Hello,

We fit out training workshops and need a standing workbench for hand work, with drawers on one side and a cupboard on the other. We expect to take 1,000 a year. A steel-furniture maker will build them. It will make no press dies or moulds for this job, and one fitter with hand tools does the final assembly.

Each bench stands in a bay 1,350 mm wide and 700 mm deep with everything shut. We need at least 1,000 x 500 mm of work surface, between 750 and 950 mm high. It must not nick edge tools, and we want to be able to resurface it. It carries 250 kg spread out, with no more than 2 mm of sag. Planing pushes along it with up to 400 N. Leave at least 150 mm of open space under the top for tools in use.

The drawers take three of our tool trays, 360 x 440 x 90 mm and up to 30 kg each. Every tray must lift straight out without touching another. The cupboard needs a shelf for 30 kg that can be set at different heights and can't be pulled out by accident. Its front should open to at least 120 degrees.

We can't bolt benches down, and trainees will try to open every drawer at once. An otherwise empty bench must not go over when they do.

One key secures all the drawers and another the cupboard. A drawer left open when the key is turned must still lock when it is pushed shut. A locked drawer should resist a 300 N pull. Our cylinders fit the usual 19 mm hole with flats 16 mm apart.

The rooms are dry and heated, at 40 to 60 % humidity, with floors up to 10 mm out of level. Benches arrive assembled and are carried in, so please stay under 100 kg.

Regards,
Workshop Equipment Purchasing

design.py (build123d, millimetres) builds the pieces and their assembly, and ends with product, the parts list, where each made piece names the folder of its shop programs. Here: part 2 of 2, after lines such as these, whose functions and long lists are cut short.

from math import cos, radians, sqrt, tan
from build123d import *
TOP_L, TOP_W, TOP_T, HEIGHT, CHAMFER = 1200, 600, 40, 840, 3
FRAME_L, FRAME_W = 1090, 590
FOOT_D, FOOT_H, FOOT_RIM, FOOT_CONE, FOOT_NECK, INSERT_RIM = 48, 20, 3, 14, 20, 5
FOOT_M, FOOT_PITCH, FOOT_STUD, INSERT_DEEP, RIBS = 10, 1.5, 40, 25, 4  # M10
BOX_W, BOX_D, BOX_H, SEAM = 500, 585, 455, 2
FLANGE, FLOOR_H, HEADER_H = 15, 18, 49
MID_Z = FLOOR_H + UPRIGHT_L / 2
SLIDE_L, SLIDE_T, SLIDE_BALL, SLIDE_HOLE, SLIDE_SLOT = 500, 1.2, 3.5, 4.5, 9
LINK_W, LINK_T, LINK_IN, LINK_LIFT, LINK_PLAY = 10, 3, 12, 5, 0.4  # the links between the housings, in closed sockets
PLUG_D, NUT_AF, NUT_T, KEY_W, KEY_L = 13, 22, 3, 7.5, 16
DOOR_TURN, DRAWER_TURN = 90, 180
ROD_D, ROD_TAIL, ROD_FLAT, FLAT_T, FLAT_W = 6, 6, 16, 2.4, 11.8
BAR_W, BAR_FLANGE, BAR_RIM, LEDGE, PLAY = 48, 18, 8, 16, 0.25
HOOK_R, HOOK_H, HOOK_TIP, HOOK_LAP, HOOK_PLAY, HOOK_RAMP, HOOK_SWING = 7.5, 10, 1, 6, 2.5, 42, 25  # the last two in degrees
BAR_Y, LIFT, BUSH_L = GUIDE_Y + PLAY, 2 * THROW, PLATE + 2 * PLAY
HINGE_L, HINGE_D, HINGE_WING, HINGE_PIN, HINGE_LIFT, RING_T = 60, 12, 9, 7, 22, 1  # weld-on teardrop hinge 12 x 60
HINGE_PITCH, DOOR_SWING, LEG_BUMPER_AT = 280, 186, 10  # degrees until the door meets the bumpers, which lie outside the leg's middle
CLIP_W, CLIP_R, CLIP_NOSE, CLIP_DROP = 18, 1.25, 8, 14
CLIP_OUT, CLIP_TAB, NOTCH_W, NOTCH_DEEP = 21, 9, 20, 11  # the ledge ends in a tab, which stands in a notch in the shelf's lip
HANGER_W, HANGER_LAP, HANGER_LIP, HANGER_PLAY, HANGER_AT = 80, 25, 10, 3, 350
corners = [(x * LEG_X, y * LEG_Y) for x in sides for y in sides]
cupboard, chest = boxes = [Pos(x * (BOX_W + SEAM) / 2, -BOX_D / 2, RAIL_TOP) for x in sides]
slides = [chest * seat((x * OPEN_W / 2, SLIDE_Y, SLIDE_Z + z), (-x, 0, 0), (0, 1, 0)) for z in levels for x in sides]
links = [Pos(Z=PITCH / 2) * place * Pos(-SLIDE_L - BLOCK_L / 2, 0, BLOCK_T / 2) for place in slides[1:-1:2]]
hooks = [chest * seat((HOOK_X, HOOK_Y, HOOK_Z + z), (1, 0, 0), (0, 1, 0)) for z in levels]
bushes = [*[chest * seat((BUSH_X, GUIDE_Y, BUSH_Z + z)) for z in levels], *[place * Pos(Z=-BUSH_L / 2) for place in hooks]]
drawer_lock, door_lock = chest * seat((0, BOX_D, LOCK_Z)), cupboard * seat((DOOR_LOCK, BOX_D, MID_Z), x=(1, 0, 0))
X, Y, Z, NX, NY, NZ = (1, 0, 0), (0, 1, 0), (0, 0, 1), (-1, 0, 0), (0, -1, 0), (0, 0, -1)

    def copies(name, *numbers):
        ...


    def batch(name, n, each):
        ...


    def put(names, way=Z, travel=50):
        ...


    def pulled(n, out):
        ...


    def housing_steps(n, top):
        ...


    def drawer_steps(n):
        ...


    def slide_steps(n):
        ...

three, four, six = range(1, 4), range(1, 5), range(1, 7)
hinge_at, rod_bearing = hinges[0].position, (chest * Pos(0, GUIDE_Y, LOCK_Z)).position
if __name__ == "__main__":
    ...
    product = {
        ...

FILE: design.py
        "joints": [
            {"name": "drawer lock", "type": "hinge", "on": "frame", "moves": "lock rod", "at": drawer_lock.position, "axis": Y, "range": [0, DRAWER_TURN]},
            {"name": "bar", "type": "slide", "on": "frame", "moves": "locking bar", "at": bushes[1].position, "axis": Z, "range": [-LIFT, 0]},
            *[{"name": f"hook {n}", "type": "hinge", "on": "locking bar", "moves": f"hook {n}", "at": hooks[n - 1].position, "axis": X, "range": [0, HOOK_SWING]} for n in three],
            # Each drawer runs on both its middle rails, which go out together, and the interlock frees one drawer at a time
            *[{"name": f"rail {n}", "type": "slide", "on": "frame", "moves": f"rail {n}", "at": slides[n - 1].position, "axis": Y,
               "range": [0, SLIDE_L / 2], "after": {} if n % 2 else {f"rail {n - 1}": SLIDE_L / 2}} for n in six],
            *[{"name": f"drawer {n}", "type": "slide", "on": f"rail {2 * n - 1}", "moves": f"drawer {n}", "at": slides[2 * n - 2].position, "axis": Y,
               "range": [0, SLIDE_L / 2]} for n in three],
            *[{"name": f"link {n}", "type": "slide", "on": "frame", "moves": f"link {n}", "at": place.position, "axis": Z, "range": [0, LINK_LIFT]} for n, place in enumerate(links, 1)],
            {"name": "door", "type": "hinge", "on": "frame", "moves": "door", "at": hinge_at, "axis": Z, "range": [0, DOOR_SWING],
             "lifts_off": True, "holds_by": "hand"},  # swings freely; only the cam keeps it shut
            {"name": "door lock", "type": "hinge", "on": "door", "moves": "cam", "at": door_lock.position, "axis": NY, "range": [0, DOOR_TURN]},
            *[{"name": f"{name} key", "type": "slide", "on": plug, "moves": f"{name} key", "at": lock.position, "axis": Y, "range": [0, KEY_L],
               "comes_out": True, "after": {f"{name} lock": turn}}
              for name, plug, lock, turn in (("drawer", "lock rod", drawer_lock, DRAWER_TURN), ("door", "cam", door_lock, DOOR_TURN))],
            # In use the foot stays on the floor and the bench rises, by up to 15
            *[{"name": f"foot {n}", "type": "screw", "on": "frame", "moves": f"foot {n}", "at": (x, y, FOOT_H), "axis": NZ, "pitch": FOOT_PITCH,
               "range": [0, 360 * FOOT_STUD / FOOT_PITCH], "comes_out": True} for n, (x, y) in enumerate(corners, 1)]],
        "followers": [{"joint": "bar", "between": ["Locking bar-1", "Eccentric-1"], "toward": -1},
                      *[{"joint": f"hook {n}", "between": [f"Hook-{n}", f"Drawer-{n}"], "toward": -1} for n in three]],
        "stops": [{"joint": "door", "at": 0, "between": ["Door-1", "Bumper-1"]}, {"joint": "door", "at": DOOR_SWING, "between": ["Door-1", "Bumper-3"]},
                  *[{"joint": f"hook {n}", "at": at, "between": [f"Hook-{n}", "Guide-1"]} for n in three for at in (0, HOOK_SWING)]],
        "order": [
            put(["Leg-1"]), put(["Side rail-1", "Upper rail-1"], Y), put(["Leg-2"], Y), put(copies("Long rail", 1, 2), X),
            {"group": "end frame", "steps": [put(["Leg-3"]), put(["Side rail-2", "Upper rail-2"], Y), put(["Leg-4"], Y)]}, put(["@end frame"], X), put(copies("Hanger", 1, 2), NY),
            {"group": "back with guide", "steps": [put(["Back-2"]), put(["Guide-1"], Y)]},
            {"group": "drawer housing", "steps": [*housing_steps(2, "Lock header-1"), put(["@back with guide"], NY)]},
            {"group": "cupboard housing", "steps": [*housing_steps(1, "Header-1"), put(copies("Door stop", 1, 2), Y), put(copies("Frame leaf", 1, 2), Y), put(["Back-1"], NY)]},
            put(["@drawer housing"], Y, FRAME_W), put(["@cupboard housing"], Y, FRAME_W), put(copies("Lug", *four), Y),
            # The welded body is powder coated here, before anything else goes on
            put(copies("Insert", *four), NZ), put(copies("Foot", *four), NZ),
            put(["Worktop-1"]), put(copies("Washer", *six), NZ), put(copies("Top screw", *six), NZ, 70),
            {"group": "bar", "steps": [put(["Locking bar-1"]), put(batch("Hook", 1, 3), X), put(batch("Bush", 2, 3), X), put(batch("Bush rivet", 2, 3), X)]},
            {"put": ["@bar"], "turn": {"at": (chest * Pos(0, BAR_Y, MID_Z)).position, "axis": Y, "angle": 50}, "path": [(0, BOX_D, 0)]},
            put(copies("Bush", *three), Y, BOX_D), put(copies("Bush rivet", *three), Y, BOX_D),
            # The cylinder's nut is tightened with a socket before the rod goes in
            put(["Drawer lock barrel-1", "Drawer lock plug-1"], Y), {"put": ["Drawer lock nut-1"], "path": [(0, -40, 0), (0, 0, -HEADER_H), (0, 80, 0)]},
            {"group": "rod", "steps": [put(["Lock rod-1"]), put(["Eccentric-1"], NY)]},
            {"put": ["@rod"], "turn": {"at": rod_bearing, "axis": Z, "angle": 2.5}, "path": [(0, ROD_TAIL + BUSH_L + PLAY, 0), (0, 0, -HEADER_H), (0, BOX_D, 0)]},
            {"put": ["Rod pin-1"], "path": [(0, 0, -HEADER_H), (0, 80, 0)]}, put(["Drawer key-1"], Y),
            *[step for n in three for step in slide_steps(n)],
            *[step for n in three for step in ({"group": f"drawer {n}", "steps": drawer_steps(n)}, put([f"@drawer {n}"], Y, BOX_D))],
            put(copies("Bumper", *four), Y), put(copies("Hinge ring", 1, 2), Z, HINGE_L),
            *[{"put": copies("Shelf clip", n, n + 2), "path": [(0, 0, CLIP_NOSE + 0.5), (x, 0, 0), (0, BOX_D, 0)]} for n, x in ((1, 20), (2, -20))],
            {"put": ["Shelf-1"], "path": [(0, 0, CLIP_TAB + 1), (0, BOX_D, 0)]},
            {"group": "door", "steps": [put(["Door-1"]), put(["Stiffener-1"], NY), put(copies("Door leaf", 1, 2), Y), put(["Grip-4"], Y), put(copies("Door rivet", 1, 2), Y),
                                        put(["Door lock barrel-1", "Door lock plug-1"], Y), put(["Door lock nut-1"], NY), put(["Cam-1"], NY), put(["Door key-1"], Y)]},
            {"put": ["@door"], "turn": {"at": hinge_at, "axis": Z, "angle": 120}, "path": [(0, 0, HINGE_LIFT + 5), (0, 50, 0)]},
            # The bench is carried in here, before the ballast goes under it
            {"put": ["Ballast-1"], "path": [(0, 0, HANGER_LIP + 1), (0, FRAME_W, 0)]}],
        "show": [
            {"move": {**pulled(1, SLIDE_L), "door": 165}, "seconds": 1.2},
            {"move": pulled(1, 0), "seconds": 1},
            {"move": {**pulled(3, SLIDE_L), "door": 0}, "seconds": 1.2},
            {"move": {"drawer lock": DRAWER_TURN, "door lock": DOOR_TURN}, "seconds": 0.8},
            {"move": pulled(3, 0), "seconds": 1.2},
            {"move": {"drawer lock": 0, "door lock": 0}, "seconds": 0.6}],
        "carries": [{"on": ["Worktop-1"], "newtons": 2950}, *[{"on": [name], "newtons": 345} for name in (*copies("Drawer", *three), "Shelf-1")]],
        "spec": {"size": [TOP_L, None, HEIGHT], "grams": 110500,  # with the ballast, which is carried in by itself
                 "work": [{"drive": "drawer lock", "by": "finger", "out": "bar", "travel": LIFT, "newtons": 5}],
                 "loads": [{"on": "Worktop-1", "newtons": 500, "way": X}]}}
